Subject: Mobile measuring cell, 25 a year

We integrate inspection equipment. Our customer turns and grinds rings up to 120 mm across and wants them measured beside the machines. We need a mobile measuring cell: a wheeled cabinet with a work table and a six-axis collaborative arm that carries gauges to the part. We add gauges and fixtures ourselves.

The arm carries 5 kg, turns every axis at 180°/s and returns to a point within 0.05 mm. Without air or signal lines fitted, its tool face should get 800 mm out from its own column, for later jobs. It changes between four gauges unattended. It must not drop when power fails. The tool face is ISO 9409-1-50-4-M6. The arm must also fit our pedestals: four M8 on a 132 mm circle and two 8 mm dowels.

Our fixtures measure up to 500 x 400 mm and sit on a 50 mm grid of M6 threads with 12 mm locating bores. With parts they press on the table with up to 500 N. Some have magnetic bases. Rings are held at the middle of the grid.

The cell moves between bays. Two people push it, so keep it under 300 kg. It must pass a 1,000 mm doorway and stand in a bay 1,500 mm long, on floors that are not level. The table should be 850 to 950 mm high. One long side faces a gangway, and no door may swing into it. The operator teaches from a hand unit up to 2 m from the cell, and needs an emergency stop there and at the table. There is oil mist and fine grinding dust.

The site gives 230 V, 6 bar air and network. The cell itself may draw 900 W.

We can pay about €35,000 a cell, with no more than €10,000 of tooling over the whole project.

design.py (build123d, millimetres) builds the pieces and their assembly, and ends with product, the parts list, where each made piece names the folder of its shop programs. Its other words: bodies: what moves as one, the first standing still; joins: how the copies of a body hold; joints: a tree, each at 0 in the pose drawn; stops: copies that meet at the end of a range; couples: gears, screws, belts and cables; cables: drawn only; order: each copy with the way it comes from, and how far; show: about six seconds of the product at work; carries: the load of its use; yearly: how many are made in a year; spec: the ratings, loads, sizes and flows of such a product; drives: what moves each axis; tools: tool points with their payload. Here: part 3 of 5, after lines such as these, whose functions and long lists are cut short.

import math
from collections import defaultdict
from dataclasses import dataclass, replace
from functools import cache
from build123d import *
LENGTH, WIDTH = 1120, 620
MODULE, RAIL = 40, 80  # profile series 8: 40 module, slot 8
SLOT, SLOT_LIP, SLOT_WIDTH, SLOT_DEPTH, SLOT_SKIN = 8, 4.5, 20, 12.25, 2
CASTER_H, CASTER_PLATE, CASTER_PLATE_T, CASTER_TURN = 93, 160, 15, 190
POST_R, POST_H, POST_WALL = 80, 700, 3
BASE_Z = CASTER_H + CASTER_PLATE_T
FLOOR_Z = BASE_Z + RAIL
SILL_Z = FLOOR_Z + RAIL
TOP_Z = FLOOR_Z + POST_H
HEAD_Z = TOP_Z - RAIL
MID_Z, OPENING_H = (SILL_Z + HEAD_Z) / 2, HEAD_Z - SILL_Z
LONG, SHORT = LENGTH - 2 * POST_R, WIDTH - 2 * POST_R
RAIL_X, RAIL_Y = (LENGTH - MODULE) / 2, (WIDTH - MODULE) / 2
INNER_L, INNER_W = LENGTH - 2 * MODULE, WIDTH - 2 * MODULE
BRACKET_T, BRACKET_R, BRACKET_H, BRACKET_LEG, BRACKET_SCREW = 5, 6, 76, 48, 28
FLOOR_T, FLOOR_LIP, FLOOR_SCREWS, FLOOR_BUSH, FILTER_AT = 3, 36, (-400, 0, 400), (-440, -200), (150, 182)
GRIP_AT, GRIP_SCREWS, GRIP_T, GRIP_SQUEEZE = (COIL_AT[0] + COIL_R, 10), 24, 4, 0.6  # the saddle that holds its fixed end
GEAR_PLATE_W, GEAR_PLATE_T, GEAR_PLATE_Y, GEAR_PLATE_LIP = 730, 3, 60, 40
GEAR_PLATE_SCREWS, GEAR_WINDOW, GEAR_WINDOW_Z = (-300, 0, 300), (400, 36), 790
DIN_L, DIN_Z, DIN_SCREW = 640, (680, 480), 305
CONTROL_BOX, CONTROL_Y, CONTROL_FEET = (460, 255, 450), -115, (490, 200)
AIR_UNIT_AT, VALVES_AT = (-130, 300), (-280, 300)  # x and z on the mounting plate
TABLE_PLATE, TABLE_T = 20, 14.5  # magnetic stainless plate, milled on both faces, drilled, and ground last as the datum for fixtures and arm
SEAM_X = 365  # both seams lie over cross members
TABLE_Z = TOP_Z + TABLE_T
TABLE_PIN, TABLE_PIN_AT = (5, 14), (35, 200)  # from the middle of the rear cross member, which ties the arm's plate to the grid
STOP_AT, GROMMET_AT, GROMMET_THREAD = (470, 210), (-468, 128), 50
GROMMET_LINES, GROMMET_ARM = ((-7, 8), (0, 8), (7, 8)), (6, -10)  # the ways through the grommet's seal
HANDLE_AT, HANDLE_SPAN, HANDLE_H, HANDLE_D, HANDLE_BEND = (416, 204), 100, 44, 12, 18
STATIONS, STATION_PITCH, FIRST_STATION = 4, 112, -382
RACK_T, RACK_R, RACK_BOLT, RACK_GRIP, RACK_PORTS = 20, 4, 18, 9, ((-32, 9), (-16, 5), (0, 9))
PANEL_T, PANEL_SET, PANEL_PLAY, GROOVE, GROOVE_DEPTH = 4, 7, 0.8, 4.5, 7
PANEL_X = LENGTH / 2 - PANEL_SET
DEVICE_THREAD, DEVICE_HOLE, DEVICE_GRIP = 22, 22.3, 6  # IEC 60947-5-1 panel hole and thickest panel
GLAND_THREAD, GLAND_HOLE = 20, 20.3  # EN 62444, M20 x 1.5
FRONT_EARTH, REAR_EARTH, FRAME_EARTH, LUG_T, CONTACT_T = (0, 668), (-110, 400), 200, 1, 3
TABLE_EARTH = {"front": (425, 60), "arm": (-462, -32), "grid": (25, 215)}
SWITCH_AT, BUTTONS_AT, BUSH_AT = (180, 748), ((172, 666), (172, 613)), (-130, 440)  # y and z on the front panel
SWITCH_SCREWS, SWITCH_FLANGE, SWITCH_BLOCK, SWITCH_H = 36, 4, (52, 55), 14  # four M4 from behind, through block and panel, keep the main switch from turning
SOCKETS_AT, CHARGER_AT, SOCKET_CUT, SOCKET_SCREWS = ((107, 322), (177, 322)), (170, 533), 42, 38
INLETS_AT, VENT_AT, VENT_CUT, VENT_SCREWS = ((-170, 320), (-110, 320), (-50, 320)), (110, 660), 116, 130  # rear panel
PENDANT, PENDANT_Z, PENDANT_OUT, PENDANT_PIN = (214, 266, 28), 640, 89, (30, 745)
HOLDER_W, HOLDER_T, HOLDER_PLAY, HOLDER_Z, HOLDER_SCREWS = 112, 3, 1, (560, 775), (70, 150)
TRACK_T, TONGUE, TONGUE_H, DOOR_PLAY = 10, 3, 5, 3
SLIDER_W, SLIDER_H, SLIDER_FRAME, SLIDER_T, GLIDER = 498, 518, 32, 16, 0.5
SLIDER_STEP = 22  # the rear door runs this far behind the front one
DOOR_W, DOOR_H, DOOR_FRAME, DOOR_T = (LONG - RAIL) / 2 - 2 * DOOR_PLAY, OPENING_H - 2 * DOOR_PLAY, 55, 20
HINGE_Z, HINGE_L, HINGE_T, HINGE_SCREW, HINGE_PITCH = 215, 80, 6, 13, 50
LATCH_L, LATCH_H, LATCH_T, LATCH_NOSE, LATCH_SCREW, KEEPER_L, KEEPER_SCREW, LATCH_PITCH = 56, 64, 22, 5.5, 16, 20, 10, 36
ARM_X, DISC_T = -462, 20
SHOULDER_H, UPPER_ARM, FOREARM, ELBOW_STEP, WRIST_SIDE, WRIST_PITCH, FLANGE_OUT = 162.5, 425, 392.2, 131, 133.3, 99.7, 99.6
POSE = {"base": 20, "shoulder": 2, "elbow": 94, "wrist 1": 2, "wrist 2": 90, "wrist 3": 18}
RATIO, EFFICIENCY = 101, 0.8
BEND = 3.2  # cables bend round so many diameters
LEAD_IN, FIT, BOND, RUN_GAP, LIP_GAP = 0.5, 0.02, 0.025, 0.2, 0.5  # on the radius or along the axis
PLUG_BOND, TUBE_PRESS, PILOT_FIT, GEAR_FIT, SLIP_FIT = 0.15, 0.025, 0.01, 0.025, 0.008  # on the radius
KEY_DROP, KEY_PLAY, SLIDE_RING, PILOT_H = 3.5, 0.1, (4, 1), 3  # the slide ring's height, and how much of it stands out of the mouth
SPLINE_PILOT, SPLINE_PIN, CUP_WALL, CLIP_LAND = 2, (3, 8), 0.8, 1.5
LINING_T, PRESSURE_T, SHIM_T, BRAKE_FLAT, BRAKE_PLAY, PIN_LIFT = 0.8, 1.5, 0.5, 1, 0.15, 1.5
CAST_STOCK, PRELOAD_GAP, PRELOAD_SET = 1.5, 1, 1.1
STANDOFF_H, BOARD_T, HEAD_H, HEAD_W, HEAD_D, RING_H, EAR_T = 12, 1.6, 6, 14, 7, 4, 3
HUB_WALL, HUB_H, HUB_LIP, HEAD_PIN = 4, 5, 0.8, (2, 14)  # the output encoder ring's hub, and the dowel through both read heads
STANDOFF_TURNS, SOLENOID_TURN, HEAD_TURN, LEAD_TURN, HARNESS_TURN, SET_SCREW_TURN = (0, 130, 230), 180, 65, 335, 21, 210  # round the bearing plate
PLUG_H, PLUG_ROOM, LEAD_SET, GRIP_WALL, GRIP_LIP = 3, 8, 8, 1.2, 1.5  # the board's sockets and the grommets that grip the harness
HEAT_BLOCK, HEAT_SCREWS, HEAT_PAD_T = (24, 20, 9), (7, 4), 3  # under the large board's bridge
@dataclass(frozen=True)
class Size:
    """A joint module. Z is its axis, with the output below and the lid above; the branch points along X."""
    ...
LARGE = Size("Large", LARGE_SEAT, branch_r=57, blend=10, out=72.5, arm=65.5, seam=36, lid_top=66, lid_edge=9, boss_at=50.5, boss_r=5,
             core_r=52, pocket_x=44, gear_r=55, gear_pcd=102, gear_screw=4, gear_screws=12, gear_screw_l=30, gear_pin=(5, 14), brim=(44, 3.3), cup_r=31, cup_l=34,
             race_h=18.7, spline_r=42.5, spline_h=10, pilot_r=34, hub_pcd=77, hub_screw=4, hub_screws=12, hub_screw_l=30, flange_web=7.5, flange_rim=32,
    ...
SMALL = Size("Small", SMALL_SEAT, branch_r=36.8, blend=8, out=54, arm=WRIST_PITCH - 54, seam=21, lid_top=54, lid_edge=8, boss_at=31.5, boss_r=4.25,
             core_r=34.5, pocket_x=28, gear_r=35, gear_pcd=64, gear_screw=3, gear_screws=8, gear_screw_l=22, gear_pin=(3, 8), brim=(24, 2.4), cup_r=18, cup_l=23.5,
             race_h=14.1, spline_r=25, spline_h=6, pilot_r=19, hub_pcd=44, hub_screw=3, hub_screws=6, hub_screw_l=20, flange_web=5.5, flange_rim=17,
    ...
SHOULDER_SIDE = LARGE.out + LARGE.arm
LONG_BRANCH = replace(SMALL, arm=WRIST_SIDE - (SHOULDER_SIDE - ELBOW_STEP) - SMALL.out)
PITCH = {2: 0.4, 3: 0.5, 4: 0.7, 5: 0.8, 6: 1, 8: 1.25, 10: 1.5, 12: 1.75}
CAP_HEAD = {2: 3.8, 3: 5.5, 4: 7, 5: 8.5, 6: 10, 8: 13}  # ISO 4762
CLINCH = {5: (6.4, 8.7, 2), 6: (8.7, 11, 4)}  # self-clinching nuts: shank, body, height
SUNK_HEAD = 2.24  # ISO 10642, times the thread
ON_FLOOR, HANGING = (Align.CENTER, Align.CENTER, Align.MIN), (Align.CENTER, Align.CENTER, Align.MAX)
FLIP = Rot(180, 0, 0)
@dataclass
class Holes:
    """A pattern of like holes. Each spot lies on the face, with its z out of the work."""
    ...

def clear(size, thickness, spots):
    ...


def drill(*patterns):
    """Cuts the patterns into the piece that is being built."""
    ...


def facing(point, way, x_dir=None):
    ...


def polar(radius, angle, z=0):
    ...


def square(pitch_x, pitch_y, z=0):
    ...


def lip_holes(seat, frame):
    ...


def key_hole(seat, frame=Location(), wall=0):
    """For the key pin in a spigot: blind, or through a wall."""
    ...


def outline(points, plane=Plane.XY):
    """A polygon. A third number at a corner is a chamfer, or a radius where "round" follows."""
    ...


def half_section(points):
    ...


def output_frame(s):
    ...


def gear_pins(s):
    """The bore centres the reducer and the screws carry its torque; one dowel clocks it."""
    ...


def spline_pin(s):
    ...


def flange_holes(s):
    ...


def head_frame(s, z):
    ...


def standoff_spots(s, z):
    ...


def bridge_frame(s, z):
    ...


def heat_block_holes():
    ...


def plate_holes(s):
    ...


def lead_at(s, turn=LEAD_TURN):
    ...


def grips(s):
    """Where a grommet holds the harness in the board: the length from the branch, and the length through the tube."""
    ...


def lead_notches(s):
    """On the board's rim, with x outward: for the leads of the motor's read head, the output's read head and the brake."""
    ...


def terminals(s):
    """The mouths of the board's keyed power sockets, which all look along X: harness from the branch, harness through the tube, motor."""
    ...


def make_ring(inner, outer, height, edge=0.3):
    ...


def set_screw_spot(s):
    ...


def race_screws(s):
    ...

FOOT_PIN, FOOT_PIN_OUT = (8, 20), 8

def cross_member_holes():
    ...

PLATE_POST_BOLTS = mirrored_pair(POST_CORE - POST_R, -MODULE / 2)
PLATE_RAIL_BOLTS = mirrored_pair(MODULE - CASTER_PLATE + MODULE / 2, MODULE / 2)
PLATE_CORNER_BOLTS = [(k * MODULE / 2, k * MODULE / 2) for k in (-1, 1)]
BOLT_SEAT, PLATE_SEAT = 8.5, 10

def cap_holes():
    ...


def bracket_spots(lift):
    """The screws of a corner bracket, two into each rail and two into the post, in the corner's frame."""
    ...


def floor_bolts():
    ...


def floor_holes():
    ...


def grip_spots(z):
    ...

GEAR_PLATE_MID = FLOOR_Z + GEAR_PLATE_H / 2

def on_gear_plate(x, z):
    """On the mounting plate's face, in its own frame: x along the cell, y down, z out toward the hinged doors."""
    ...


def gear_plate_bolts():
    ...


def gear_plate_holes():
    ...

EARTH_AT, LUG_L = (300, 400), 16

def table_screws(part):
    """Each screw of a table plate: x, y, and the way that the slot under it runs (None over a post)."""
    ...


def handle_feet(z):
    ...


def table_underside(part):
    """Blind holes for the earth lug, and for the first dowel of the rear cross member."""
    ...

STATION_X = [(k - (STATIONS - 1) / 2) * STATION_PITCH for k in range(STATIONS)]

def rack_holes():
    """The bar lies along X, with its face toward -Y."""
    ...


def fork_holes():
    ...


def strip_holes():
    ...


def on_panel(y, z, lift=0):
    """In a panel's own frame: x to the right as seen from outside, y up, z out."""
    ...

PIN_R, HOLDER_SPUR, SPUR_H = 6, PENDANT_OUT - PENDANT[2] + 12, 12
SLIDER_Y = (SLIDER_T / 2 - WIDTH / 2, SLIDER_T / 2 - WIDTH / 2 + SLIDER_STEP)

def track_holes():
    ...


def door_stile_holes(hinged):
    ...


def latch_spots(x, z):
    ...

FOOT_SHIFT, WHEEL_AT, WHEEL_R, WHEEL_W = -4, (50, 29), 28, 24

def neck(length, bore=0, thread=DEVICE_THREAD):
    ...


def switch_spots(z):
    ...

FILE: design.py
@cache
def make_switch_plate():
    with BuildPart() as plate:
        revolve(half_section(neck(PANEL_T + 10) + [(31, 0), (31, SWITCH_H, 1), (0, SWITCH_H)]))
        with BuildSketch():
            RectangleRounded(66, 66, 4)
        extrude(amount=5)
        drill(Holes(switch_spots(0), 4, SWITCH_H - 3))  # threaded inserts
    return plate.part


@cache
def make_switch_block():
    width, depth = SWITCH_BLOCK
    with BuildPart() as block:
        Box(width, width, depth, align=HANGING)
        fillet(block.edges().filter_by(Axis.Z), 4)
        Hole(DEVICE_HOLE / 2, 13)
        with BuildSketch(Plane.XY.offset(-SWITCH_FLANGE)):
            with GridLocations(width, width, 2, 2):
                RectangleRounded(width - SWITCH_SCREWS + 10, width - SWITCH_SCREWS + 10, 4)
        extrude(amount=-depth, mode=Mode.SUBTRACT)
        drill(clear(4, SWITCH_FLANGE, switch_spots(-SWITCH_FLANGE)))
    return block.part


@cache
def make_switch_knob():
    with BuildPart() as knob:
        revolve(half_section([(0, 0), (32, 0), (32, 16, 2, "round"), (27, 16), (25, 6), (0, 6)]))
        with BuildSketch():
            with Locations((0, -4)):
                RectangleRounded(13, 60, 4)
        extrude(amount=24)
    return knob.part


@cache
def make_socket():  # CEE 7/3 flange socket with a sprung lid
    with BuildPart() as socket:
        with BuildSketch():
            RectangleRounded(50, 50, 3)
        extrude(amount=4)
        Cylinder(SOCKET_CUT / 2 - 0.3, 32, align=HANGING)
        Cylinder(23, 19, align=ON_FLOOR)
        fillet(socket.edges().sort_by(Axis.Z)[-1], 3)
        with Locations((0, 4, 4)):
            Box(22, 62, 18, align=ON_FLOOR)  # rib, hinge and finger tab
        drill(clear(3, 4, square(SOCKET_SCREWS, SOCKET_SCREWS, 4)))
    return socket.part


GLAND_H, MAINS_D, LINE_D, PENDANT_D, ARM_D, HOSE_D = 24, 8, 6, 8, 7, 4
FAN_DEPTH, FILTER_DEPTH = 40, 15
PENDANT_BUSH = 16  # the cable runs freely in and out through this bore


@cache
def make_gland(bore):
    with BuildPart() as gland:
        revolve(half_section(neck(PANEL_T + 9, bore / 2, GLAND_THREAD) + [(11.5, 0), (11.5, GLAND_H, 4), (bore / 2, GLAND_H)]))
        with BuildSketch():
            RegularPolygon(12, 6, major_radius=False)
            Circle(11, mode=Mode.SUBTRACT)
        extrude(amount=5)
    return gland.part


@cache
def make_bush(bore):
    with BuildPart() as bush:
        revolve(half_section([(bore / 2, -PANEL_T - 9, 0.9, "round"), *neck(PANEL_T + 9, thread=GLAND_THREAD)[1:], (15, 0), (15, 3, 2, "round"), (bore / 2, 3, 2.5, "round")]))
    return bush.part


@cache
def make_cable_grip():  # screwed down, it squeezes the pendant's cable against the floor
    with BuildPart() as grip:
        Box(GRIP_SCREWS + 10, 14, GRIP_T, align=ON_FLOOR)
        with BuildSketch(Plane.XZ):
            SlotOverall(2 * PENDANT_D + 6, PENDANT_D + 6, rotation=90)
            split(bisect_by=Plane.XZ, keep=Keep.BOTTOM)
        extrude(amount=7, both=True)
        with BuildSketch(Plane.XZ):
            SlotOverall(2 * (PENDANT_D - GRIP_SQUEEZE), PENDANT_D, rotation=90)
        extrude(amount=7, both=True, mode=Mode.SUBTRACT)
        drill(clear(4, GRIP_T, grip_spots(GRIP_T)))
    return grip.part


@cache
def make_grommet():  # split, with a seal that grips each cable
    with BuildPart() as grommet:
        revolve(half_section(neck(TABLE_T + 9, 22, GROMMET_THREAD) + [(36.4, 0), (36.4, 2), (37, 2), (37, 5), (30, 22, 5, "round"), (22, 22)]))
        Cylinder(22, 12)
        drill(Holes([Pos(*at) for at in GROMMET_LINES], HOSE_D + 0.1, 6), Holes([Pos(*GROMMET_ARM)], ARM_D + 0.1, 6))
        with Locations(facing(polar(27, -65, 14), polar(1, -65))):  # the screw that closes it
            Cylinder(4.5, 12, align=ON_FLOOR, mode=Mode.SUBTRACT)
            Cylinder(3.5, 3, align=ON_FLOOR)
            with Locations((0, 0, 3)):
                Hole(1.5, 2)
    return grommet.part


@cache
def make_lock_nut(thread):
    with BuildPart() as nut:
        with BuildSketch():
            RegularPolygon(thread / 2 + 3.5, 6, major_radius=False)
            Circle(thread / 2, mode=Mode.SUBTRACT)
        extrude(amount=-6)
    return nut.part


@cache
def make_foot_gland():
    with BuildPart() as gland:
        revolve(half_section(neck(9, 3.7, 12) + [(8, 0), (8, 14, 2), (3.7, 14)]))
    return gland.part


@cache
def make_filter(depth):  # with the fan behind it, or alone as the inlet
    with BuildPart() as vent:
        with BuildSketch():
            RectangleRounded(150, 150, 6)
        extrude(amount=8)
        Cylinder(VENT_CUT / 2 - 1, depth, align=HANGING)
        with Locations((0, 0, 8)):
            with GridLocations(0, 12, 1, 9):
                Box(110, 7, 10, mode=Mode.SUBTRACT)
        drill(clear(4, 8, square(VENT_SCREWS, VENT_SCREWS, 8)))
    return vent.part


SCREEN, SCREEN_SHIFT, KEYS_AT = (136, 218), -10, (85, 8)
BOOT, BOOT_L = facing((-30, -115, 40), (-4, -3.4, 0)), 50

@cache
def make_pendant():
    """Its frame lies on the panel, under the middle of its face."""
    back, pin_y = PENDANT_OUT - PENDANT[2], PENDANT_PIN[1] - PENDANT_Z
    with BuildPart() as pendant:
        with BuildSketch(Plane.XY.offset(back)):
            RectangleRounded(*PENDANT[:2], 18)
        extrude(amount=PENDANT[2])
        fillet(pendant.edges().filter_by(Plane.XY), 6)
        with BuildSketch(Plane.XY.offset(back)):
            RectangleRounded(HOLDER_W - 2 * (HOLDER_T + HOLDER_PLAY), PENDANT[1] - 20, 12)
        extrude(amount=-45)
        with Locations(*[(side * (HOLDER_W - HOLDER_T) / 2, HOLDER_Z[0] + SPUR_H - PENDANT_Z, HOLDER_SPUR) for side in (-1, 1)]):
            Box(HOLDER_T + 4 * HOLDER_PLAY, PENDANT[1] / 2, HOLDER_SPUR, align=(Align.CENTER, Align.MAX, Align.MAX), mode=Mode.SUBTRACT)
        with Locations((0, pin_y, PENDANT_PIN[0])):
            Cylinder(PIN_R, HOLDER_W + 12, rotation=(0, 90, 0))
        with BuildSketch(Plane.XY.offset(PENDANT_OUT)):
            with Locations((SCREEN_SHIFT, 0)):
                Rectangle(*SCREEN)
        extrude(amount=-2, mode=Mode.SUBTRACT)
        with BuildSketch(Plane.XY.offset(PENDANT_OUT)):
            with Locations(KEYS_AT):
                with GridLocations(14, 13, 2, 13):
                    Circle(5)
            with Locations((KEYS_AT[0], 18 - PENDANT[1] / 2)):
                Circle(6)  # on and off
        extrude(amount=0.8)
        with BuildSketch(Plane.XY.offset(PENDANT_OUT)):  # seams round the front and beside the keys, and four lamps
            RectangleRounded(PENDANT[0] - 14, PENDANT[1] - 14, 11)
            offset(amount=-1, mode=Mode.SUBTRACT)
            with Locations((KEYS_AT[0] - 15, 0)):
                Rectangle(1, PENDANT[1] - 15)
            with Locations((KEYS_AT[0] - 4, PENDANT[1] / 2 - 27)):
                with GridLocations(0, 6, 1, 4):
                    Rectangle(7, 2.5)
        extrude(amount=-0.8, mode=Mode.SUBTRACT)
        with Locations((-PENDANT[0] / 2, -PENDANT[1] / 2 + 55, PENDANT_OUT)):  # seam of the cover over the cable's entry
            Box(2 * (PENDANT[0] / 2 + SCREEN_SHIFT - SCREEN[0] / 2) - 2, 1, 0.8, align=HANGING, mode=Mode.SUBTRACT)
        with Locations(BOOT):
            Cone(7, PENDANT_D / 2 + 1.5, BOOT_L, align=ON_FLOOR)
    return pendant.part


@cache
def make_screen():
    with BuildPart() as screen:
        Box(*SCREEN, 1.5, align=ON_FLOOR)
    return screen.part


@cache
def make_pendant_stop():
    with BuildPart() as stop:
        revolve(half_section([(0, 0), (15, 0), (15, 12, 4, "round"), (0, 13)]))
    return stop.part


def make_pendant_collar():
    return make_ring(4, 14, 12, 1)


# ---------------------------------------------------------------- bought: controls
DIN_W, DIN_H = 35, 7.5  # EN 60715 top-hat rail
DEVICES = {  # rail, x, width, height, depth, grams, finish, what is bought
    "Breaker": (0, 250, 54, 85, 70, 330, "#e4e4e0 plastic", "residual-current breaker with fuse 230 V 16 A 30 mA"),
    "Mains terminals": (0, 160, 90, 60, 45, 200, "#9a9a9a plastic", "terminal block 230 V 24 A, 12 ways with earth"),
    "Socket breaker": (0, 94, 18, 85, 70, 120, "#e4e4e0 plastic", "circuit breaker for the sockets, 230 V 10 A"),
    "Power supply": (0, 40, 64, 124, 118, 900, "aluminium", "power supply 230 V to 24 V 240 W"),
    "Safety relay": (0, -80, 45, 100, 115, 300, "#e8c010 plastic", "two-channel safety relay 24 V 3 W, with instant and 0.5 s delayed contacts"),
    "Branch breaker": (0, -200, 90, 80, 70, 250, "#9a9a9a plastic", "electronic circuit breaker 24 V 10 A with 0 V terminals, six channels: 4 A, 2 A and four of 1 A"),
    "Computer": (1, 150, 190, 130, 90, 2400, "#303236 paint", "fanless industrial computer 24 V 45 W"),
    "Network switch": (1, -30, 40, 110, 80, 300, "#303236 paint", "five-port network switch 24 V 4 W"),
    "Input-output module": (1, -170, 130, 100, 70, 450, "#e4e4e0 plastic", "fieldbus input and output module 24 V 8 W")}


def mirrored(half):
    return outline(half + [(-y, z) for y, z in reversed(half)], Plane.YZ)


def din_section():
    return mirrored([(12.5, 1), (12.5, DIN_H), (DIN_W / 2, DIN_H), (DIN_W / 2, DIN_H - 1), (13.5, DIN_H - 1), (13.5, 0)])


def din_catch():
    """The room for the rail in a device's back, between two sprung barbs."""
    edge, barb, root = DIN_W / 2, DIN_W / 2 - 0.6, 26
    return mirrored([(edge - 1.5, DIN_H), (edge - 1.5, root), (edge, root), (edge, DIN_H - 1), (barb, DIN_H - 1), (edge + 0.4, 4),
                     (edge + 1.5, 4), (edge + 1.5, root), (edge + 3, root), (edge + 3, 0)])


@cache
def make_din_rail():
    with BuildPart() as rail:
        extrude(din_section(), amount=DIN_L / 2, both=True)
        drill(clear(5, 1, [Pos(side * DIN_SCREW, 0, 1) for side in (-1, 1)]))
    return rail.part


@cache
def make_device(name):
    width, height, depth = DEVICES[name][2:5]
    with BuildPart() as device:
        extrude(outline([(-height / 2, 4), (height / 2, 4), (height / 2, depth, 8), (-height / 2, depth, 8)], Plane.YZ), amount=width / 2, both=True)
        extrude(din_catch(), amount=width, both=True, mode=Mode.SUBTRACT)
        with Locations((0, 0, depth)):
            with GridLocations(9, height - 34, int(width / 9) - 1, 2):
                Box(5, 7, 8, mode=Mode.SUBTRACT)
    return device.part


@cache
def make_control_box():
    with BuildPart() as box:
        Box(*CONTROL_BOX, align=ON_FLOOR)
        fillet(box.edges().filter_by(Axis.Y).group_by(Axis.Z)[-1], 25)
        Box(CONTROL_FEET[0] + 20, CONTROL_FEET[1] + 30, 3, align=ON_FLOOR)
        with Locations((0, -CONTROL_BOX[1] / 2, 120)):
            with GridLocations(14, 0, 12, 1):
                Box(6, 6, 110, mode=Mode.SUBTRACT)
        drill(clear(6, 3, square(*CONTROL_FEET, 3)))
    return box.part


@cache
def make_air_unit():
    with BuildPart() as unit:
        Box(110, 40, 3, align=ON_FLOOR)
        Box(70, 50, 60, align=ON_FLOOR)
        with Locations(Pos(0, 10, 32) * Rot(90, 0, 0)):
            Cylinder(20, 150)
        with Locations((0, 0, 60)):
            Cylinder(18, 14, align=ON_FLOOR)
        drill(clear(5, 3, [Pos(side * 45, 0, 3) for side in (-1, 1)]))
    return unit.part


@cache
def make_valve_block():
    with BuildPart() as block:
        Box(110, 40, 3, align=ON_FLOOR)
        Box(70, 90, 25, align=ON_FLOOR)
        with GridLocations(17, 0, 4, 1):
            Box(15, 80, 55, align=ON_FLOOR)
        drill(clear(5, 3, [Pos(side * 45, 0, 3) for side in (-1, 1)]))
    return block.part


@cache
def make_earth_lug():
    with BuildPart() as lug:
        with BuildSketch():
            Circle(5)
            Rectangle(LUG_L, 5, align=(Align.MIN, Align.CENTER))
        extrude(amount=LUG_T)
        with Locations((LUG_L - 4, 0, 3)):
            Cylinder(3, 8, rotation=(0, 90, 0))
        Hole(2.65)
    return lug.part


@cache
def make_edge_trim():  # round the mounting plate's window
    length, width = GEAR_WINDOW
    with BuildPart() as trim:
        with BuildSketch(Plane.XY.offset(-1.5)):
            SlotOverall(length + 10, width + 10)
            SlotOverall(length - 3, width - 3, mode=Mode.SUBTRACT)
        extrude(amount=GEAR_PLATE_T + 3)
        with BuildSketch():
            SlotOverall(length + 12, width + 12)
            SlotOverall(length, width, mode=Mode.SUBTRACT)
        extrude(amount=GEAR_PLATE_T, mode=Mode.SUBTRACT)
    return trim.part


@cache
def make_light_strip():
    with BuildPart() as strip:
        Box(700, 12, 5, align=HANGING)
    return strip.part


# ---------------------------------------------------------------- bought: fasteners
NUT_L, NUT_FROM, NUT_TO = 22, 3, 10.5


@cache
def make_screw(standard, size, length):
    pitch, tip = PITCH[size], [(0, -length), (size / 2, -length, 0.6 * PITCH[size])]
    key = {2: 1.5, 3: 2.5, 4: 3, 5: 4, 6: 5, 8: 6}[size] if standard == "ISO4762" else {3: 2, 4: 2.5, 5: 3}[size]
    with BuildPart() as screw:
        if standard == "ISO4762":
            revolve(half_section(tip + [(size / 2, 0), (CAP_HEAD[size] / 2, 0), (CAP_HEAD[size] / 2, size, 0.2 * pitch + 0.1), (0, size)]))
        else:
            revolve(half_section(tip + [(size / 2, -(SUNK_HEAD - 1) * size / 2), (SUNK_HEAD * size / 2, 0), (0, 0)]))
        with BuildSketch(Plane.XY.offset(size if standard == "ISO4762" else 0)):
            RegularPolygon(key / 2, 6, major_radius=False)
        extrude(amount=-0.55 * size if standard == "ISO4762" else -0.4 * size, mode=Mode.SUBTRACT)
    return screw.part


@cache
def make_slot_nut(size):  # its origin lies on the profile's face, with x along the slot
    side = [(3.8, -NUT_FROM), (3.8, -SLOT_LIP), (7, -SLOT_LIP), (7, -8), (5.2, -NUT_TO)]
    with BuildPart() as nut:
        extrude(outline(side + [(-y, z) for y, z in reversed(side)], Plane.YZ), amount=NUT_L / 2, both=True)
        with Locations((NUT_L / 2 - 3.5, 0, 2 - SLOT_DEPTH)):  # the sprung ball that holds it in its place
            Sphere(2)
        Hole(size / 2)
    return nut.part


@cache
def make_clinch_nut(size):
    shank, body, height = CLINCH[size]
    with BuildPart() as nut:
        Cylinder(body / 2, height, align=ON_FLOOR)
        Cylinder(shank / 2, 0.9, align=HANGING)
        Hole(size / 2)
    return nut.part


@cache
def make_earth_nut():  # ISO 7040 M5
    with BuildPart() as nut:
        with BuildSketch():
            RegularPolygon(4, 6, major_radius=False)
        extrude(amount=4.7)
        Cylinder(3.75, 6.2, align=ON_FLOOR)
        Hole(2.5)
    return nut.part


@cache
def make_angle_bracket():
    with BuildPart() as bracket:
        extrude(outline([(0, 0, 1), (MODULE, 0), (MODULE, BRACKET_T), (BRACKET_T, MODULE), (0, MODULE)], Plane.YZ), amount=14, both=True)
        with Locations((0, BRACKET_T, BRACKET_T)):
            Box(22, MODULE, MODULE, align=(Align.CENTER, Align.MIN, Align.MIN), mode=Mode.SUBTRACT)
        drill(clear(8, BRACKET_T, angle_spots()))
    return bracket.part


def angle_spots():
    return [Pos(0, MODULE / 2, BRACKET_T), facing((0, BRACKET_T, MODULE / 2), (0, 1, 0), (1, 0, 0))]


@cache
def make_dowel(d, length):  # ISO 2338
    end = min(LEAD_IN, d / 10)
    with BuildPart() as dowel:
        revolve(half_section([(0, 0), (d / 2, 0, end), (d / 2, length, end), (0, length)]))
    return dowel.part


@cache
def make_set_screw():  # ISO 4026 M3
    with BuildPart() as screw:
        revolve(half_section([(0, -HUB_WALL), (1.5, -HUB_WALL, 0.5), (1.5, 0, 0.2), (0, 0)]))
        with BuildSketch():
            RegularPolygon(0.75, 6, major_radius=False)
        extrude(amount=-2, mode=Mode.SUBTRACT)
    return screw.part


# ---------------------------------------------------------------- where everything goes, and in which order
places, bodies, groups, slot_nuts = defaultdict(list), defaultdict(list), {}, defaultdict(list)
order, joins, joints, stops, couples, drives, cables, profiles = [], [], [], [], [], [], [], []
WORLD = Location()
UP, DOWN = (0, 0, 1), (0, 0, -1)


def point(frame, *xyz):
    return (frame * Pos(*xyz)).position


def way(frame, xyz=UP):
    return [round(v, 6) for v in point(frame, *xyz) - frame.position]


def place(piece, spots, body="frame"):
    names = [f"{piece}-{len(places[piece]) + k + 1}" for k in range(len(spots))]
    places[piece] += spots
    bodies[body] += names
    return names


def put(steps, copies, direction=None, travel=0):
    steps.append({"put": copies, "from": list(direction), "travel": travel} if direction else {"put": copies})
    return copies


def fit(steps, piece, spot, direction=None, travel=0, body="frame"):
    return put(steps, place(piece, [spot], body), direction, travel)[0]


def group(name):
    return groups.setdefault(name, [])


def wrap(steps, piece, spot, body, onto, how, word="tied"):
    """A band that is stretched or strapped round its seat."""
    copy = place(piece, [spot], body)[0]
    steps.append({"put": [copy], "in_place": word})
    joins.append([copy, onto, how])
    return copy


def put_along(steps, copies, *moves):
    steps.append({"put": copies, "path": [[round(v, 4) for v in move] for move in moves]})


def screws(steps, size, length, spots, body="frame", sunk=False, deep=0, then=()):
    """Screws that go in the same way share a step; in a corner, `then` is the rest of their way out."""
    by_way = defaultdict(list)
    for copy, spot in zip(place(f"{'Countersunk screw' if sunk else 'Screw'} M{size}x{length}", spots, body), spots):
        by_way[tuple(way(spot))].append(copy)
    for direction, copies in by_way.items():
        if then:
            put_along(steps, copies, Vector(direction) * (length + 2), *then)
        else:
            put(steps, copies, direction, length + deep + 2)


def screw_in(steps, size, length, frame, holes, body="frame", then=()):
    screws(steps, size, length, [frame * spot * Pos(0, 0, -holes.bore_depth) for spot in holes.spots], body, bool(holes.sink), holes.bore_depth, then)


def dowels(steps, pin, spots, depth, host, body="frame"):
    """Pins that are pressed so deep into the host."""
    for spot in spots:
        name = "Dowel" if pin == FOOT_PIN else "Dowel {}x{}".format(*pin)
        joins.append([fit(steps, name, spot * Pos(0, 0, -depth), way(spot), depth + 5, body), host, "press"])


def key_pin(steps, seat, frame, host, body):
    dowels(steps, seat.key, key_hole(seat, frame).spots, seat.key[1] - seat.key_out, host, body)


def add_profile(piece, frame, length, centre=(0, 0), across=MODULE):
    """A profile is put in as a group, with the nuts that lie in its slots."""
    name = f"{piece.lower()} {len(places[piece]) + 1}"
    fit(group(name), piece, frame)
    profiles.append((name, frame, length, centre, across))
    return name


def nuts(size, spots):
    for copy, spot in zip(place(f"Slot nut M{size}", spots), spots):
        for name, frame, length, centre, across in profiles:
            p = point(frame.inverse() * spot, 0, 0, -SLOT_LIP)
            if abs(p.X - centre[0]) < across / 2 and abs(p.Y - centre[1]) < RAIL / 2 and abs(p.Z) < length / 2:
                slot_nuts[name].append(copy)


def bolt_to_slots(steps, size, length, spots, grip, sunk=False, then=()):
    nuts(size, [spot * Pos(0, 0, -grip) for spot in spots])
    screws(steps, size, length, spots, sunk=sunk, then=then)


def panel_device(steps, piece, block, spot, thickness=PANEL_T):
    fit(steps, piece, spot, way(spot), 40)
    fit(steps, block, spot * Pos(0, 0, -thickness), way(spot, DOWN), 20)


def clinch(steps, size, frame, holes, sheet):
    """Nuts that are pressed into the far face of a sheet."""
    spots = [frame * spot * Pos(0, 0, -holes.depth) * FLIP for spot in holes.spots]
    joins.extend([nut, sheet, "press"] for nut in put(steps, place(f"Clinch nut M{size}", spots), way(spots[0]), 40))


def earth_lug(steps, spot):
    fit(steps, "Earth lug", spot, way(spot), 20)
    return spot * Pos(0, 0, LUG_T)


def earth_stud(steps, spot):
    screws(steps, 5, 12, [spot], sunk=True)
    fit(steps, "Earth nut", earth_lug(steps, spot * Pos(0, 0, -PANEL_T) * FLIP), way(spot, DOWN), 15)


def side_frame(turn, z, out=0):
    """In the middle of a side's rail: x outward, y up, z along it. Side 0 is the front."""
    return Rot(0, 0, turn) * facing(((RAIL_Y if turn % 180 else RAIL_X) + out, 0, z), (0, -1, 0), (1, 0, 0))


SIDES = {0: "Short", 90: "Long", 180: "Short", 270: "Long"}
SPAN = {"Short": SHORT, "Long": LONG}
SIGNS = ((1, 1), (-1, 1), (-1, -1), (1, -1))
CORNERS = [Pos(sx * LENGTH / 2, sy * WIDTH / 2) * Rot(0, 0, 90 * k) for k, (sx, sy) in enumerate(SIGNS)]

# Base frame, posts and casters
put(order, place("Caster plate", [corner * Pos(0, 0, CASTER_H) for corner in CORNERS]))
put(order, place("Base corner", [corner * Pos(0, 0, BASE_Z + RAIL / 2) for corner in CORNERS]), UP, 90)
for turn, kind in SIDES.items():
    put(order, ["@" + add_profile(f"{kind} base rail", side_frame(turn, BASE_Z + RAIL / 2, MODULE / 2), SPAN[kind] + RAIL, across=RAIL)], UP, 90)
under_plates = lambda bolts, turn=0: [corner * Pos(u, v, CASTER_H + PLATE_SEAT) * Rot(0, 0, turn * k) * FLIP for corner in CORNERS for k, (u, v) in enumerate(bolts)]
screws(order, 8, 20, under_plates(PLATE_CORNER_BOLTS))
bolt_to_slots(order, 8, 16, under_plates(PLATE_RAIL_BOLTS, 90), CASTER_PLATE_T - PLATE_SEAT)
FLOOR = Pos(0, 0, FLOOR_Z)
floor_copy = fit(group("floor"), "Floor", FLOOR)
clinch(group("floor"), 6, FLOOR, floor_holes()[0], floor_copy)
joins.append([fit(group("floor"), "Light strip", Pos(0, FLOOR_BUSH[1], FLOOR_Z - FLOOR_T), DOWN, 90), floor_copy, "glue"])
panel_device(group("floor"), "Cable bush", "Lock nut M20", FLOOR * Pos(*FLOOR_BUSH), FLOOR_T)
fit(group("floor"), "Inlet filter", FLOOR * Pos(*FILTER_AT), UP, 25)
screws(group("floor"), 4, 12, [FLOOR * spot * Pos(0, 0, 8) for spot in floor_holes()[1].spots])
fit(group("floor"), "Pendant cable grip", FLOOR * Pos(*GRIP_AT), UP, 20)
screws(group("floor"), 4, 8, [FLOOR * Pos(*GRIP_AT) * spot for spot in grip_spots(GRIP_T)])
put(order, ["@floor"], UP, 60)
bolt_to_slots(order, 8, 14, [FLOOR * spot for spot in floor_bolts()], FLOOR_T)
for sx, sy in SIGNS:
    frame = facing((sx * LONG / 2, sy * SHORT / 2, FLOOR_Z + POST_H / 2), (0, 0, sx * sy), (sx, 0, 0))
    put(order, ["@" + add_profile("Hinge post" if sy > 0 else "Latch post", frame, POST_H, (POST_R / 2, POST_R / 2), POST_R)], UP, 30)
screws(order, 8, 100, under_plates(PLATE_POST_BOLTS))
for corner in CORNERS:
    caster = Pos(corner.position) * Rot(0, 0, CASTER_TURN)
    axle = caster * Pos(WHEEL_AT[0], 0, WHEEL_AT[1]) * Rot(90, 0, 0)
    put(order, place("Caster body", [caster]) + place("Caster wheel", [axle]) + place("Caster axle", [axle]) + place("Caster foot", [caster * Pos(FOOT_SHIFT, 0)])
        + place("Caster thumbwheel", [caster * Pos(FOOT_SHIFT, 0, 53)]), DOWN, 20)
    fit(order, "Corner cap", corner * FLOOR, way(corner, (0.707107, 0.707107, 0)), 100)
    screw_in(order, 8, 16, corner * FLOOR, cap_holes()[0])


def corner_brackets(z):
    for corner in CORNERS:
        fit(order, "Corner bracket", corner * Pos(0, 0, z), way(corner, (-0.707107, -0.707107, 0)), 50)
        bolt_to_slots(order, 8, 16, [corner * Pos(0, 0, z) * spot for spot in bracket_spots(BRACKET_T)], BRACKET_T)


def joining_plate(z):
    frame = facing((0, INNER_W / 2, z), (0, -1, 0), (1, 0, 0))
    fit(order, "Joining plate", frame, (0, -1, 0), 30)
    on_mullion = lambda spot: abs((frame * spot).position.Z - MID_Z) < OPENING_H / 2
    bolt_to_slots(order, 8, 16, [frame * spot * Rot(0, 0, 90 * on_mullion(spot)) for spot in square(MODULE, MODULE, BRACKET_T)], BRACKET_T)


def rails(piece, z, edge_z, flip):
    """Four rails between the posts, with the panel strips and the door track on the edge that faces the opening."""
    for turn, kind in SIDES.items():
        name = add_profile(f"{kind} {piece}", side_frame(turn, z), SPAN[kind])
        if kind == "Short":
            frame = side_frame(turn, edge_z) * flip
            fit(group(name), "Level strip", frame, way(frame, (0, 1, 0)), 20)
            bolt_to_slots(group(name), 5, 16, [frame * spot for spot in strip_holes()[0].spots], 6)
        if turn == 270:
            frame = facing((0, -RAIL_Y, edge_z), (1, 0, 0), (0, 1, 0)) * flip
            fit(group(name), "Door track", frame, way(frame, (0, 1, 0)), 20)
            bolt_to_slots(group(name), 5, 20, [frame * spot for spot in track_holes()[0].spots], TRACK_T, sunk=True)
        put(order, ["@" + name], UP, TOP_Z - z + RAIL)


rails("sill", FLOOR_Z + RAIL / 2, SILL_Z, WORLD)
corner_brackets(SILL_Z - RAIL / 2)
put(order, ["@" + add_profile("Mullion", facing((0, RAIL_Y, MID_Z), UP, (0, 1, 0)), OPENING_H)], UP, 30)
joining_plate(SILL_Z)

# Controls
BOX = Pos(0, CONTROL_Y, FLOOR_Z)
fit(order, "Control box", BOX, UP, POST_H + 20)
screws(order, 6, 10, [BOX * spot for spot in square(*CONTROL_FEET, 3)])
GEAR = facing((0, GEAR_PLATE_Y, GEAR_PLATE_MID), (0, 1, 0), (1, 0, 0))
steps = group("mounting plate")
clinch(steps, 5, GEAR, gear_plate_holes()[0], fit(steps, "Mounting plate", GEAR))
steps.append({"put": place("Edge trim", [GEAR * Pos(0, GEAR_PLATE_MID - GEAR_WINDOW_Z)]), "in_place": "wound"})
for level, z in enumerate(DIN_Z):
    rail = fit(steps, "DIN rail", GEAR * on_gear_plate(0, z), (0, 1, 0), 50)
    screws(steps, 5, 8, [GEAR * on_gear_plate(side * DIN_SCREW, z) * Pos(0, 0, 1) for side in (-1, 1)])
    joins += [[fit(steps, name, GEAR * on_gear_plate(x, z), (0, 1, 0), 130), rail, "snap"] for name, (row, x, *_) in DEVICES.items() if row == level]
for piece, (x, z) in (("Air unit", AIR_UNIT_AT), ("Valve block", VALVES_AT)):
    fit(steps, piece, GEAR * on_gear_plate(x, z), (0, 1, 0), 80)
    screws(steps, 5, 8, [GEAR * on_gear_plate(x + side * 45, z) * Pos(0, 0, 3) for side in (-1, 1)])
screws(steps, 5, 8, [earth_lug(steps, GEAR * on_gear_plate(*EARTH_AT))])
put(order, ["@mounting plate"], UP, POST_H + 20)
screw_in(order, 6, 10, GEAR, gear_plate_bolts()[0], then=[(0, 140, 0), (0, 0, POST_H)])


# End panels
FRONT = facing((PANEL_X, 0, MID_Z), (1, 0, 0), (0, 1, 0))
REAR = Rot(0, 0, 180) * FRONT
HOLDER = FRONT * on_panel(0, sum(HOLDER_Z) / 2)
steps = group("front panel")
fit(steps, "Front panel", FRONT)
SWITCH = FRONT * on_panel(*SWITCH_AT)
put(steps, place("Main switch plate", [SWITCH]) + place("Main switch knob", [SWITCH * Pos(0, 0, SWITCH_H)]), way(FRONT), 40)
fit(steps, "Main switch block", SWITCH * Pos(0, 0, -PANEL_T), way(REAR), 20)
screws(steps, 4, 16, [SWITCH * spot for spot in switch_spots(-PANEL_T - SWITCH_FLANGE)], deep=SWITCH_BLOCK[1])
for piece, at in zip(("Start button", "Stop button"), BUTTONS_AT):
    panel_device(steps, piece, "Contact block", FRONT * on_panel(*at))
panel_device(steps, "Pendant cable bush", "Lock nut M20", FRONT * on_panel(*BUSH_AT))
earth_stud(steps, FRONT * on_panel(*FRONT_EARTH))
for piece, at in (("USB charger", CHARGER_AT), *(("Mains socket", at) for at in SOCKETS_AT)):
    fit(steps, piece, FRONT * on_panel(*at), way(FRONT), 40)
    screws(steps, 3, 8, [FRONT * on_panel(*at) * spot for spot in square(SOCKET_SCREWS, SOCKET_SCREWS, 4)])
holder_copy = fit(steps, "Pendant holder", HOLDER, way(FRONT), 40)
screws(steps, 4, 8, [HOLDER * spot for spot in square(*HOLDER_SCREWS, HOLDER_T)])
steps = group("rear panel")
fit(steps, "Rear panel", REAR)
for piece, at in zip(("Mains gland", "Line gland", "Line gland"), INLETS_AT):
    panel_device(steps, piece, "Lock nut M20", REAR * on_panel(*at))
earth_stud(steps, REAR * on_panel(*REAR_EARTH))
fit(steps, "Filter fan", REAR * on_panel(*VENT_AT), way(REAR), 50)
screws(steps, 4, 12, [REAR * on_panel(*VENT_AT) * spot for spot in square(VENT_SCREWS, VENT_SCREWS, 8)])
for turn, name in ((0, "front panel"), (180, "rear panel")):
    for side in (-1, 1):
        frame = side_frame(turn, MID_Z) * Rot(90 * side, 0, 0) * Pos(0, -SHORT / 2)
        fit(group(name), "Upright strip", frame, way(frame, (0, -1, 0)), 20)
    put(order, ["@" + name], UP, POST_H)

# Sliding doors
SLIDER_Z, SLIDER_EDGE = SILL_Z + TRACK_T + GLIDER + SLIDER_H / 2, LONG / 2 - DOOR_PLAY
sliders = {}
for end, y, body in zip((1, -1), SLIDER_Y, ("front slider", "rear slider")):
    door, steps = Pos(end * (SLIDER_EDGE - SLIDER_W / 2), y, SLIDER_Z), group(body)
    corner_at = lambda e, v: door * facing((e * SLIDER_W / 2, 0, v * SLIDER_H / 2), (0, 0, -v), (-e, 0, 0))
    rail_at = lambda v: door * facing((0, 0, v * SLIDER_H / 2), (1, 0, 0), (0, 0, -v))
    low = fit(steps, "Slider rail", rail_at(-1), body=body)
    low_corners = [fit(steps, "Door corner", corner_at(e, -1), (e, 0, 0), 25, body) for e in (end, -end)]
    stiles = [fit(steps, piece, door * facing((e * SLIDER_W / 2, 0, 0), (0, 0, e), (-e, 0, 0)), UP, 25, body) for piece, e in (("Slider latch stile", end), ("Slider stile", -end))]
    fit(steps, "Slider panel", door * Rot(90, 0, 0), UP, SLIDER_H, body)
    high = fit(group(body + " head"), "Slider rail", rail_at(1), body=body)
    high_corners = [fit(group(body + " head"), "Door corner", corner_at(e, 1), (e, 0, 0), 25, body) for e in (end, -end)]
    put(steps, [f"@{body} head"], UP, 25)
    joins += [[c, other, "glue"] for cs, rail in ((low_corners, low), (high_corners, high)) for c, stile in zip(cs, stiles) for other in (rail, stile)]
    put(order, ["@" + body], UP, POST_H)
    sliders[body] = (end, stiles[1])

# Top frame and table
rails("top rail", HEAD_Z + RAIL / 2, HEAD_Z, FLIP)
corner_brackets(HEAD_Z + RAIL / 2)
joining_plate(HEAD_Z)
frame = facing((FRAME_EARTH, INNER_W / 2, HEAD_Z + MODULE / 2), (0, -1, 0), (1, 0, 0))
fit(order, "Contact washer", frame, way(frame), 20)
bolt_to_slots(order, 5, 14, [earth_lug(order, frame * Pos(0, 0, CONTACT_T))], CONTACT_T + LUG_T)
for end in (-1, 1):
    member = facing((end * SEAM_X, 0, TOP_Z - MODULE / 2), (0, 1, 0), UP)
    put(order, ["@" + add_profile("Cross member", member, INNER_W)], UP, 50)
    if end < 0:
        dowels(order, TABLE_PIN, [member * spot for spot in cross_member_holes()[0].spots], TABLE_PIN[1] / 2, "Cross member-1")
    for side in (-1, 1):
        frame = facing((end * (SEAM_X + MODULE / 2), side * INNER_W / 2, TOP_Z - MODULE), DOWN, (side, 0, 0))
        way_out = [(0, -side * 40, -5), (end * 70, 0, 0), (0, 0, 150)]
        put_along(order, place("Angle bracket", [frame]), *way_out)
        bolt_to_slots(order, 8, 16, [frame * spot * Rot(0, 0, turn) for spot, turn in zip(angle_spots(), (90, 0))], BRACKET_T, then=way_out)
bolt_to_slots(order, 8, 14, [GEAR * spot for spot in gear_plate_bolts()[1].spots], GEAR_PLATE_T, then=[(0, 50, 0), (90, 0, 0), (0, 0, 150)])
TABLE = Pos(0, 0, TOP_Z)
steps = group("front table")
fit(steps, "Front table", TABLE)
fit(steps, "Bow handle", Pos(*HANDLE_AT, TABLE_Z), UP, 20)
screws(steps, 6, 25, [spot * FLIP for spot in handle_feet(TOP_Z)])
put(steps, place("Emergency stop collar", [Pos(*STOP_AT, TABLE_Z)]) + place("Emergency stop button", [Pos(*STOP_AT, TABLE_Z + 22)]), UP, 40)
fit(steps, "Contact block", Pos(*STOP_AT, TABLE_Z - DEVICE_GRIP), DOWN, 30)
steps = group("arm table")
fit(steps, "Arm table", TABLE)
panel_device(steps, "Grommet", "Lock nut M50", Pos(*GROMMET_AT, TABLE_Z), TABLE_T)
fit(group("grid table"), "Grid table", TABLE)
for part in TABLE_EARTH:
    steps = group(f"{part} table")
    screws(steps, 5, 8, [earth_lug(steps, TABLE * table_underside(part)[0].spots[0])])
    put(order, [f"@{part} table"], UP, 60)
    spots = [(facing((x, y, TABLE_Z), UP, slot), slot) for x, y, slot in table_screws(part)]
    nuts(5, [spot * Pos(0, 0, -TABLE_T) for spot, slot in spots if slot])
    screws(order, 5, 25, [spot for spot, _ in spots], sunk=True)
RACK = Pos(FIRST_STATION - STATION_X[0], (WIDTH + RACK_T) / 2, TOP_Z - MODULE / 2) * Rot(0, 0, 180)  # above the hinged doors, away from the gangway
fit(order, "Rack bar", RACK, (0, 1, 0), 30)
bolt_to_slots(order, 8, 20, [RACK * spot * Pos(0, 0, RACK_GRIP - RACK_T) for spot in rack_holes()[0].spots], RACK_GRIP)
for x in STATION_X:
    frame = RACK * Pos(x, RACK_T / 2, MODULE / 2)
    fit(order, "Parking fork", frame, UP, 30)
    screw_in(order, 5, 16, frame, fork_holes()[0])


def latch(frame, body, keeper, length=10):
    """Lock and keeper are one unit."""
    fixed = Pos(0, 0, MID_Z - frame.position.Z) * frame
    parts = put(order, place(keeper, [fixed]) + place("Latch", [frame], body), way(frame), 40)
    screws(order, 4, 12, [fixed * spot for spot in latch_spots(KEEPER_SCREW, 6)])
    screws(order, 4, length, [frame * spot for spot in latch_spots(-LATCH_SCREW, 6)], body)
    return parts


# Latches of the sliding doors. The rear door's spacer is the stop of both when they are open.
SLIDE = 2 * SLIDER_EDGE - SLIDER_W - LATCH_L
for body, (end, stile) in sliders.items():
    frame = facing((end * SLIDER_EDGE, -WIDTH / 2, SLIDER_Z), (0, -1, 0), (end, 0, 0))
    if end < 0:
        fit(order, "Latch spacer", frame * Pos(0, 0, -SLIDER_STEP), way(frame), 40, body)
    shut = latch(frame, body, "Post keeper", 10 if end > 0 else 35)
    joints.append({"name": body, "type": "slide", "on": "frame", "moves": body, "at": [end * SLIDER_EDGE, SLIDER_Y[end < 0], SILL_Z + TRACK_T], "axis": [-end, 0, 0], "range": [0, SLIDE],
                   "holds_by": shut})
    stops += [{"joint": body, "at": 0, "between": shut}, {"joint": body, "at": SLIDE, "between": [sliders["front slider"][1], "Latch spacer-1"]}]

# Hinged doors
for end, body in ((1, "front door"), (-1, "rear door")):
    door, steps = Pos(end * (LONG + RAIL) / 4, (WIDTH - DOOR_T) / 2, MID_Z), group(body)
    stile_at = lambda e: door * facing((e * DOOR_W / 2, 0, 0), (0, 0, -e), (-e, 0, 0))
    fit(steps, "Door hinge stile", stile_at(end), body=body)
    put(steps, place("Door rail", [door * facing((0, 0, v * DOOR_H / 2), (1, 0, 0), (0, 0, -v)) for v in (-1, 1)], body), (-end, 0, 0), 20)
    screw_in(steps, 5, 70, stile_at(end), door_stile_holes(True)[0], body)
    fit(steps, "Door panel", door * Rot(90, 0, 0), (-end, 0, 0), DOOR_W, body)
    fit(steps, "Door latch stile", stile_at(-end), (-end, 0, 0), 20, body)
    screw_in(steps, 5, 70, stile_at(-end), door_stile_holes(False)[0], body)
    hinges = [facing((end * (LONG - DOOR_PLAY) / 2, WIDTH / 2, MID_Z + v * HINGE_Z), (0, 1, 0), (end, 0, 0)) for v in (-1, 1)]
    leaf_screws = lambda side: [hinge * Pos(side * HINGE_SCREW, k * HINGE_PITCH / 2, HINGE_T) for hinge in hinges for k in (-1, 1)]
    for hinge in hinges:
        leaves = put(steps, place("Post leaf", [hinge]) + place("Door leaf", [hinge], body), (0, 1, 0), 20)
    screws(steps, 4, 12, leaf_screws(-1), body, sunk=True)
    put(order, ["@" + body], (0, 1, 0), 60)
    screws(order, 4, 12, leaf_screws(1), sunk=True)
    shut = latch(facing((end * (RAIL / 2 + DOOR_PLAY), WIDTH / 2, MID_Z), (0, 1, 0), (-end, 0, 0)), body, "Mullion keeper")
    joints.append({"name": body, "type": "hinge", "on": "frame", "moves": body, "at": list(point(hinge, 0, 0, HINGE_T)), "axis": [0, 0, -end], "range": [0, 180], "holds_by": shut})
    stops += [{"joint": body, "at": 0, "between": shut}, {"joint": body, "at": 180, "between": leaves}]

PENDANT_AT = FRONT * on_panel(0, PENDANT_Z)
PENDANT_TOP = PENDANT_AT * facing((-15, PENDANT[1] / 2 - 10, PENDANT_OUT - PENDANT[2] - 17), (0, 1, 0))
put_along(order, place("Pendant", [PENDANT_AT]) + place("Pendant screen", [PENDANT_AT * Pos(SCREEN_SHIFT, 0, PENDANT_OUT - 2)])
          + place("Pendant stop collar", [PENDANT_TOP]) + place("Pendant stop", [PENDANT_TOP * Pos(0, 0, 12)]), (0, 0, 32), (PENDANT_OUT, 0, 0))
joins.append(["Pendant-1", holder_copy, "rests"])

# The arm's frames: each joint's housing, and the flange that it turns
FOOT = Pos(ARM_X, 0, TABLE_Z + DISC_T)
BASE_OUT = FOOT * Pos(0, 0, SHOULDER_H)
BASE = BASE_OUT * Rot(0, 0, POSE["base"] - 90)
SHOULDER_OUT = BASE * Pos(SHOULDER_SIDE, 0, 0) * Rot(0, 90, 0)
SHOULDER = SHOULDER_OUT * Rot(0, 0, 180 + POSE["shoulder"])
ELBOW = SHOULDER * Pos(UPPER_ARM, 0, 0) * Rot(0, 0, 180)
ELBOW_OUT = ELBOW * Rot(0, 0, 180 - POSE["elbow"])
FORE = ELBOW_OUT * Pos(0, 0, -ELBOW_STEP)
WRIST_1 = FORE * Pos(FOREARM, 0, 0) * Rot(0, 180, 0)
WRIST_1_OUT = WRIST_1 * Rot(0, 0, 180 - POSE["wrist 1"])
WRIST_2 = WRIST_1_OUT * Pos(0, 0, -SMALL.out - LONG_BRANCH.arm) * Rot(0, -90, 0)
WRIST_2_OUT = WRIST_2 * Rot(0, 0, POSE["wrist 2"])
WRIST_3 = WRIST_2_OUT * Pos(0, 0, -WRIST_PITCH) * Rot(0, -90, 0)
TOOL = WRIST_3 * Rot(0, 0, 180 + POSE["wrist 3"])

MOTOR_TORQUE, GEAR_TORQUE = {"Large": 1.6, "Small": 0.3}, {"Large": 140, "Small": 14}  # N m that each bears for good; the gears take repeated peaks of 204 and 36
PEAK_TORQUE = {"Large": 150, "Small": 28}  # N m at the joint, to which the board limits the current
THIN = 1.2
# The arm's own range is two full turns on every axis. With the tool lines on, the cell's safety settings hold it, from the pose as drawn, to
# base -120 to 90, shoulder -50 to 30, elbow -60 to 50, wrist 1 -45 to 90, wrist 2 and wrist 3 -90 to 90


def cable(d, finish, *corners, radius=None):
    """A cable along straight runs, each corner rounded; a corner is (body, point)."""
    points = [Vector(p) for _, p in corners]
    runs = [b - a for a, b in zip(points, points[1:])]
    through = [(corners[0][0], points[0], runs[0])]
    for k, (a, b) in enumerate(zip(runs, runs[1:]), 1):
        room = min(a.length / (1 if k == 1 else 2), b.length / (1 if k == len(runs) - 1 else 2))
        reach = (radius or BEND * d) * math.tan(math.radians(a.get_angle(b)) / 2)
        reach = min(reach, room) if radius else reach
        through += [(corners[k][0], points[k] - a.normalized() * reach, a), (corners[k][0], points[k] + b.normalized() * reach, b)]
    through.append((corners[-1][0], points[-1], runs[-1]))
    kept = [t for k, t in enumerate(through) if k == 0 or (t[1] - through[k - 1][1]).length > 0.05]
    cables.append({"d": d, "finish": finish, "through": [[body, [round(v, 2) for v in p], [round(v, 4) for v in t.normalized()]] for body, p, t in kept]})


def on(body, frame, *points):
    return [(body, point(frame, *p)) for p in points]


@dataclass
class Module:
    """A joint as it is built aside, with the two ways that lead from its board."""
    s: Size
    frame: Location
    out: Location
    body: str
    housing: str
    to_branch: list
    to_output: list


def joint_module(name, s, housing, frame, out, body, out_body, moves, onward=None):
    """All screws of the arm are set with threadlocker, and the reducer's are class 12.9. With the board off and the encoder ring's set screw loose, the joint comes apart from both ends.
    `onward` is the size of the joints that the harness through its tube feeds, where these are smaller."""
    steps, rotor, slip, pin, kind = group(name + " joint"), name + " rotor", name + " brake star", name + " brake pin", s.name
    up, down, at = way(frame), way(frame, DOWN), lambda z: frame * Pos(0, 0, z)
    case = fit(steps, housing, frame, body=body)
    stator = fit(steps, f"{kind} stator", at(s.web_z), up, 80, body)
    bearing = lambda z: place(f"{kind} bearing outer ring", [at(z)], body) + place(f"{kind} bearing inner ring", [at(z)], rotor)
    front = put(steps, bearing(s.web_z - s.bearing[2]), up, 90)

    spindle = group(rotor)
    shaft = fit(spindle, f"{kind} rotor shaft", frame, body=rotor)
    magnets = fit(spindle, f"{kind} rotor magnets", at(s.web_z + 2), up, 45, rotor)
    disc = group(slip)
    star = fit(disc, f"{kind} brake star", at(s.star_z) * Rot(0, 0, 30), body=slip)
    linings = [fit(disc, f"{kind} brake lining", at(z), side, 10, slip) for z, side in ((s.brake_z, down), (s.pressure_z - LINING_T, up))]
    put(spindle, ["@" + slip], up, 30)
    pressure = fit(spindle, f"{kind} pressure ring", at(s.pressure_z), up, 25, rotor)
    fit(spindle, f"{kind} wave washer", at(s.shim_z - s.washer[2] / 2) * Rot(0, 0, 45), up, 25, rotor)
    fit(spindle, f"{kind} brake shim", at(s.shim_z), up, 25, rotor)
    clip = fit(spindle, f"{kind} circlip", at(s.clip_z), up, 25, rotor)
    motor_ring = fit(spindle, f"{kind} motor encoder ring", at(s.plate_z - HEAD_H), up, 20, rotor)
    rear = put(spindle, bearing(s.rear_z), up, 10)
    tube_seal = fit(spindle, f"{kind} tube seal", at(s.tube_seal_z), up, 12, rotor)
    put(steps, ["@" + rotor], up, 125)
    fit(steps, f"{kind} preload spring", at(s.shaft_top + PRELOAD_GAP / 2), up, 50, body)

    cup, heads, latch_at = group(name + " bearing plate"), frame * head_frame(s, 0), frame * Pos(polar(s.pin_at, SOLENOID_TURN, s.plate_top))
    plate = fit(cup, f"{kind} bearing plate", frame, body=body)
    dowels(cup, HEAD_PIN, [heads * Pos(0, 0, s.plate_top)], (HEAD_PIN[1] + s.plate_t) / 2, plate, body)
    fit(cup, "Motor read head", heads * Pos(0, 0, s.plate_z - HEAD_H), down, 25, body)
    fit(cup, "Output read head", heads * Pos(0, 0, s.plate_top), up, 10, body)
    screws(cup, 2, s.head_screw_l, [heads * Pos(0, side * (HEAD_W - 5) / 2, s.plate_top + HEAD_H) for side in (-1, 1)], body)
    brake = put(cup, place(f"{kind} brake solenoid", [latch_at], body) + place(f"{kind} brake pin", [latch_at], pin), up, 25)
    put(cup, place("Standoff", [frame * spot for spot in standoff_spots(s, s.plate_top)], body), up, 10)
    put(steps, [f"@{name} bearing plate"], up, 70)
    screw_in(steps, 3, 8, frame, plate_holes(s)[0], body)
    if s is LARGE:
        bridge = frame * bridge_frame(s, s.plate_top)
        block = fit(steps, "Heat block", bridge, up, 30, body)
        screw_in(steps, 3, 16, bridge, heat_block_holes()[0], body)
        joins.append([fit(steps, "Heat pad", bridge * Pos(0, 0, HEAT_BLOCK[2]), up, 20, body), block, "glue"])

    seal = fit(steps, f"{kind} lip seal", at(s.shoulder_z + 1), down, 50, body)
    dowels(steps, s.gear_pin, [frame * spot for spot in gear_pins(s).spots], gear_pins(s).depth, case, body)
    gear = put(steps, place(f"{kind} circular spline", [out], out_body) + place(f"{kind} flexspline", [frame], body)
               + place(f"{kind} output bearing outer ring", [frame], body) + place(f"{kind} output bearing inner ring", [out], out_body), down, 50)
    screw_in(steps, s.gear_screw, s.gear_screw_l, frame, race_screws(s), body)
    wave = fit(steps, f"{kind} wave generator", frame, down, 30, rotor)  # by hand and in plain sight, while the rotor is turned slowly
    wave_clip = fit(steps, f"{kind} gear circlip", at(s.wave_clip_z), down, 20, rotor)
    slide_ring = fit(steps, f"{kind} slide ring", at(s.mouth - SLIDE_RING[1]), down, 10, body)
    output = group(name + " flange")
    flange = fit(output, f"{kind} output flange", out, body=out_body)
    key_pin(output, s.seat, out * output_frame(s), flange, out_body)
    dowels(output, SPLINE_PIN, [out * spot for spot in spline_pin(s).spots], spline_pin(s).depth, flange, out_body)
    tube = fit(output, f"{kind} cable tube", out, up, 30, out_body)
    joins.append([fit(output, f"{kind} tube bush", out * Pos(0, 0, s.flange_z), down, 20, out_body), tube, "press"])
    put(steps, [f"@{name} flange"], down, s.tube_top - s.tube_z + 5)
    screw_in(steps, s.hub_screw, s.hub_screw_l, out, flange_holes(s)[0], out_body)
    support = put(steps, place(f"{kind} tube bearing outer ring", [at(s.support_z)], rotor) + place(f"{kind} tube bearing inner ring", [at(s.support_z)], out_body), up, 35)
    hub = at(s.ring_z) * Rot(0, 0, SET_SCREW_TURN)
    fit(steps, f"{kind} output encoder ring", hub, up, 30, out_body)
    fit(steps, "Set screw", hub * set_screw_spot(s) * Pos(0, 0, -PILOT_FIT), way(hub * set_screw_spot(s)), 8, out_body)
    board = fit(steps, f"{kind} drive board", at(s.board_z), up, 25, body)
    screws(steps, 3, 6, [frame * spot for spot in standoff_spots(s, s.board_top)], body)
    grommets = [fit(steps, f"{piece} harness grommet", at(s.board_z) * Pos(grip), up, 20, body) for piece, grip in zip((kind, name.capitalize() if onward else kind), grips(s))]

    joins.extend([[stator, case, "glue"], [seal, case, "press"], [front[0], case, "press"], [front[1], shaft, "press"], [rear[1], shaft, "press"], [tube_seal, shaft, "press"],
                  [magnets, shaft, "glue"], [clip, shaft, "snap"], [motor_ring, shaft, "glue"], [wave_clip, shaft, "snap"], [tube, flange, "press"], [slide_ring, case, "press"],
                  [support[0], shaft, "glue"], *([lining, star, "glue"] for lining in linings), *([grommet, board, "snap"] for grommet in grommets)])
    axis, drawn = (up if moves == body else down), POSE[name]
    joints.append({"name": name, "type": "hinge", "on": out_body if moves == body else body, "moves": moves, "at": list(point(frame, 0, 0, s.race_z)), "axis": axis,
                   "range": [-360 - drawn, 360 - drawn]})
    joints.append({"name": rotor, "type": "hinge", "on": body, "moves": rotor, "at": list(frame.position), "axis": down})
    # The wave washer presses with about 190 N (large) or 48 N (small) on two dry linings, friction 0.3 to 0.4, at a mean radius of 18 or 12.
    # The shim is picked on a torque gauge, in steps of 0.1, so that the star slips at 2.0 to 2.4 or 0.32 to 0.40 N m.
    # With no help from the gear's friction that holds 202 and 32 N m at the joint, where the full load asks 120 and 14;
    # slipping, it puts 303 and 51 N m at most on gears that bear 370 and 70 for a moment.
    joints.append({"name": slip, "type": "hinge", "on": rotor, "moves": slip, "at": list(frame.position), "axis": down, "holds_by": [pressure, linings[1]]})
    joints.append({"name": pin, "type": "slide", "on": body, "moves": pin, "at": list(latch_at.position), "axis": down, "range": [0, s.stroke], "holds_by": brake})
    stops.extend({"joint": pin, "at": end, "between": brake} for end in (0, s.stroke))
    couples.append({"follows": rotor, "drive": name, "ratio": RATIO, "between": [wave, gear[0]], "unit": True})
    drives.append({"joint": name, "by": [stator, magnets], "rated": min(GEAR_TORQUE[kind], int(MOTOR_TORQUE[kind] * RATIO * EFFICIENCY)),
                   "peak": PEAK_TORQUE[kind], "speed": 180, "brake": True})
    return Module(s, frame, out, body, case, *joint_leads(s, frame, body, onward or s))


def joint_leads(s, frame, body, onward):
    """Lays the leads to the board's sockets, and gives the harness's ways from its two grommets."""
    (*mouths, motor), lead, over = terminals(s), lead_at(s), s.board_top + GRIP_LIP
    outlet = polar(s.stator[0] - s.lead / 2 - RUN_GAP, LEAD_TURN, s.web_z + s.stator[2])
    cable(s.lead, "black rubber", *on(body, frame, outlet, (lead.X, lead.Y, motor.Z), motor))
    for grip, mouth, size in zip(grips(s), mouths, (s, onward)):
        for side, finish in ((-1, "red plastic"), (0, "black plastic"), (1, "orange plastic")):
            y = grip.Y + side * (size.harness - size.core) / 2
            cable(size.core, finish, *on(body, frame, (grip.X, y, over), (grip.X, y, over + 1.45 * BEND * size.core), mouth + Vector(0, 2.5 * side, 0.5)))

    def to_socket(finish, notch, side, *run):
        up_the_notch = [(-2, side, s.plate_top + HEAD_H / 2), (-2, side, s.board_top + 1.5), (-LEAD_SET, side, s.board_top + 1.5)]
        cable(THIN, finish, *on(body, frame, *run), *on(body, frame * notch, *up_the_notch))

    (motor_head, output_head, brake), face, low = lead_notches(s), s.head_at + HEAD_D / 2, s.plate_z - HEAD_H / 2
    to_socket("grey plastic", motor_head, 0, polar(face, HEAD_TURN, low), polar(s.plate_r + 3.5, HEAD_TURN, low))
    to_socket("grey plastic", output_head, 0, polar(face, HEAD_TURN, s.plate_top + HEAD_H / 2))
    for finish, side in (("red plastic", -1), ("black plastic", 1)):
        to_socket(finish, brake, side * THIN / 2, polar(s.pin_at, SOLENOID_TURN, s.plate_top + HEAD_H / 2) + polar(s.solenoid[0], SOLENOID_TURN + 45 + 8 * side))
    rim = grips(s)[0]
    return on(body, frame, (rim.X, rim.Y, over), (rim.X, rim.Y, s.board_z - s.harness), (s.core_r + s.harness + 2, 0, 0)), on(body, frame, (0, 0, over))


def connect(steps, seat, frame, socket, body):
    """Radial screws through a lip, and the flat ring over them."""
    screw_in(steps, seat.screw, seat.length, WORLD, lip_holes(seat, frame), body)
    wrap(steps, f"{seat.name} flat ring", frame, body, socket, "press", "opened")


def link_tube(name, body, tube, ends):
    steps, (piece, _, frame, neck) = group(name), ends[0]
    first = fit(steps, piece, frame, body=body)
    middle = fit(steps, tube, frame * Pos(0, 0, neck), way(frame), 30, body)
    last = fit(steps, ends[1][0], ends[1][2], way(frame), 30, body)
    for end, (_, seat, end_frame, _) in zip((first, last), ends):  # the bonding jig holds the ends parallel by these pins
        key_pin(steps, seat, end_frame, end, body)
    joins.extend([[first, middle, "glue"], [last, middle, "glue"]])
    put(order, ["@" + name], way(frame), 25)
    return middle
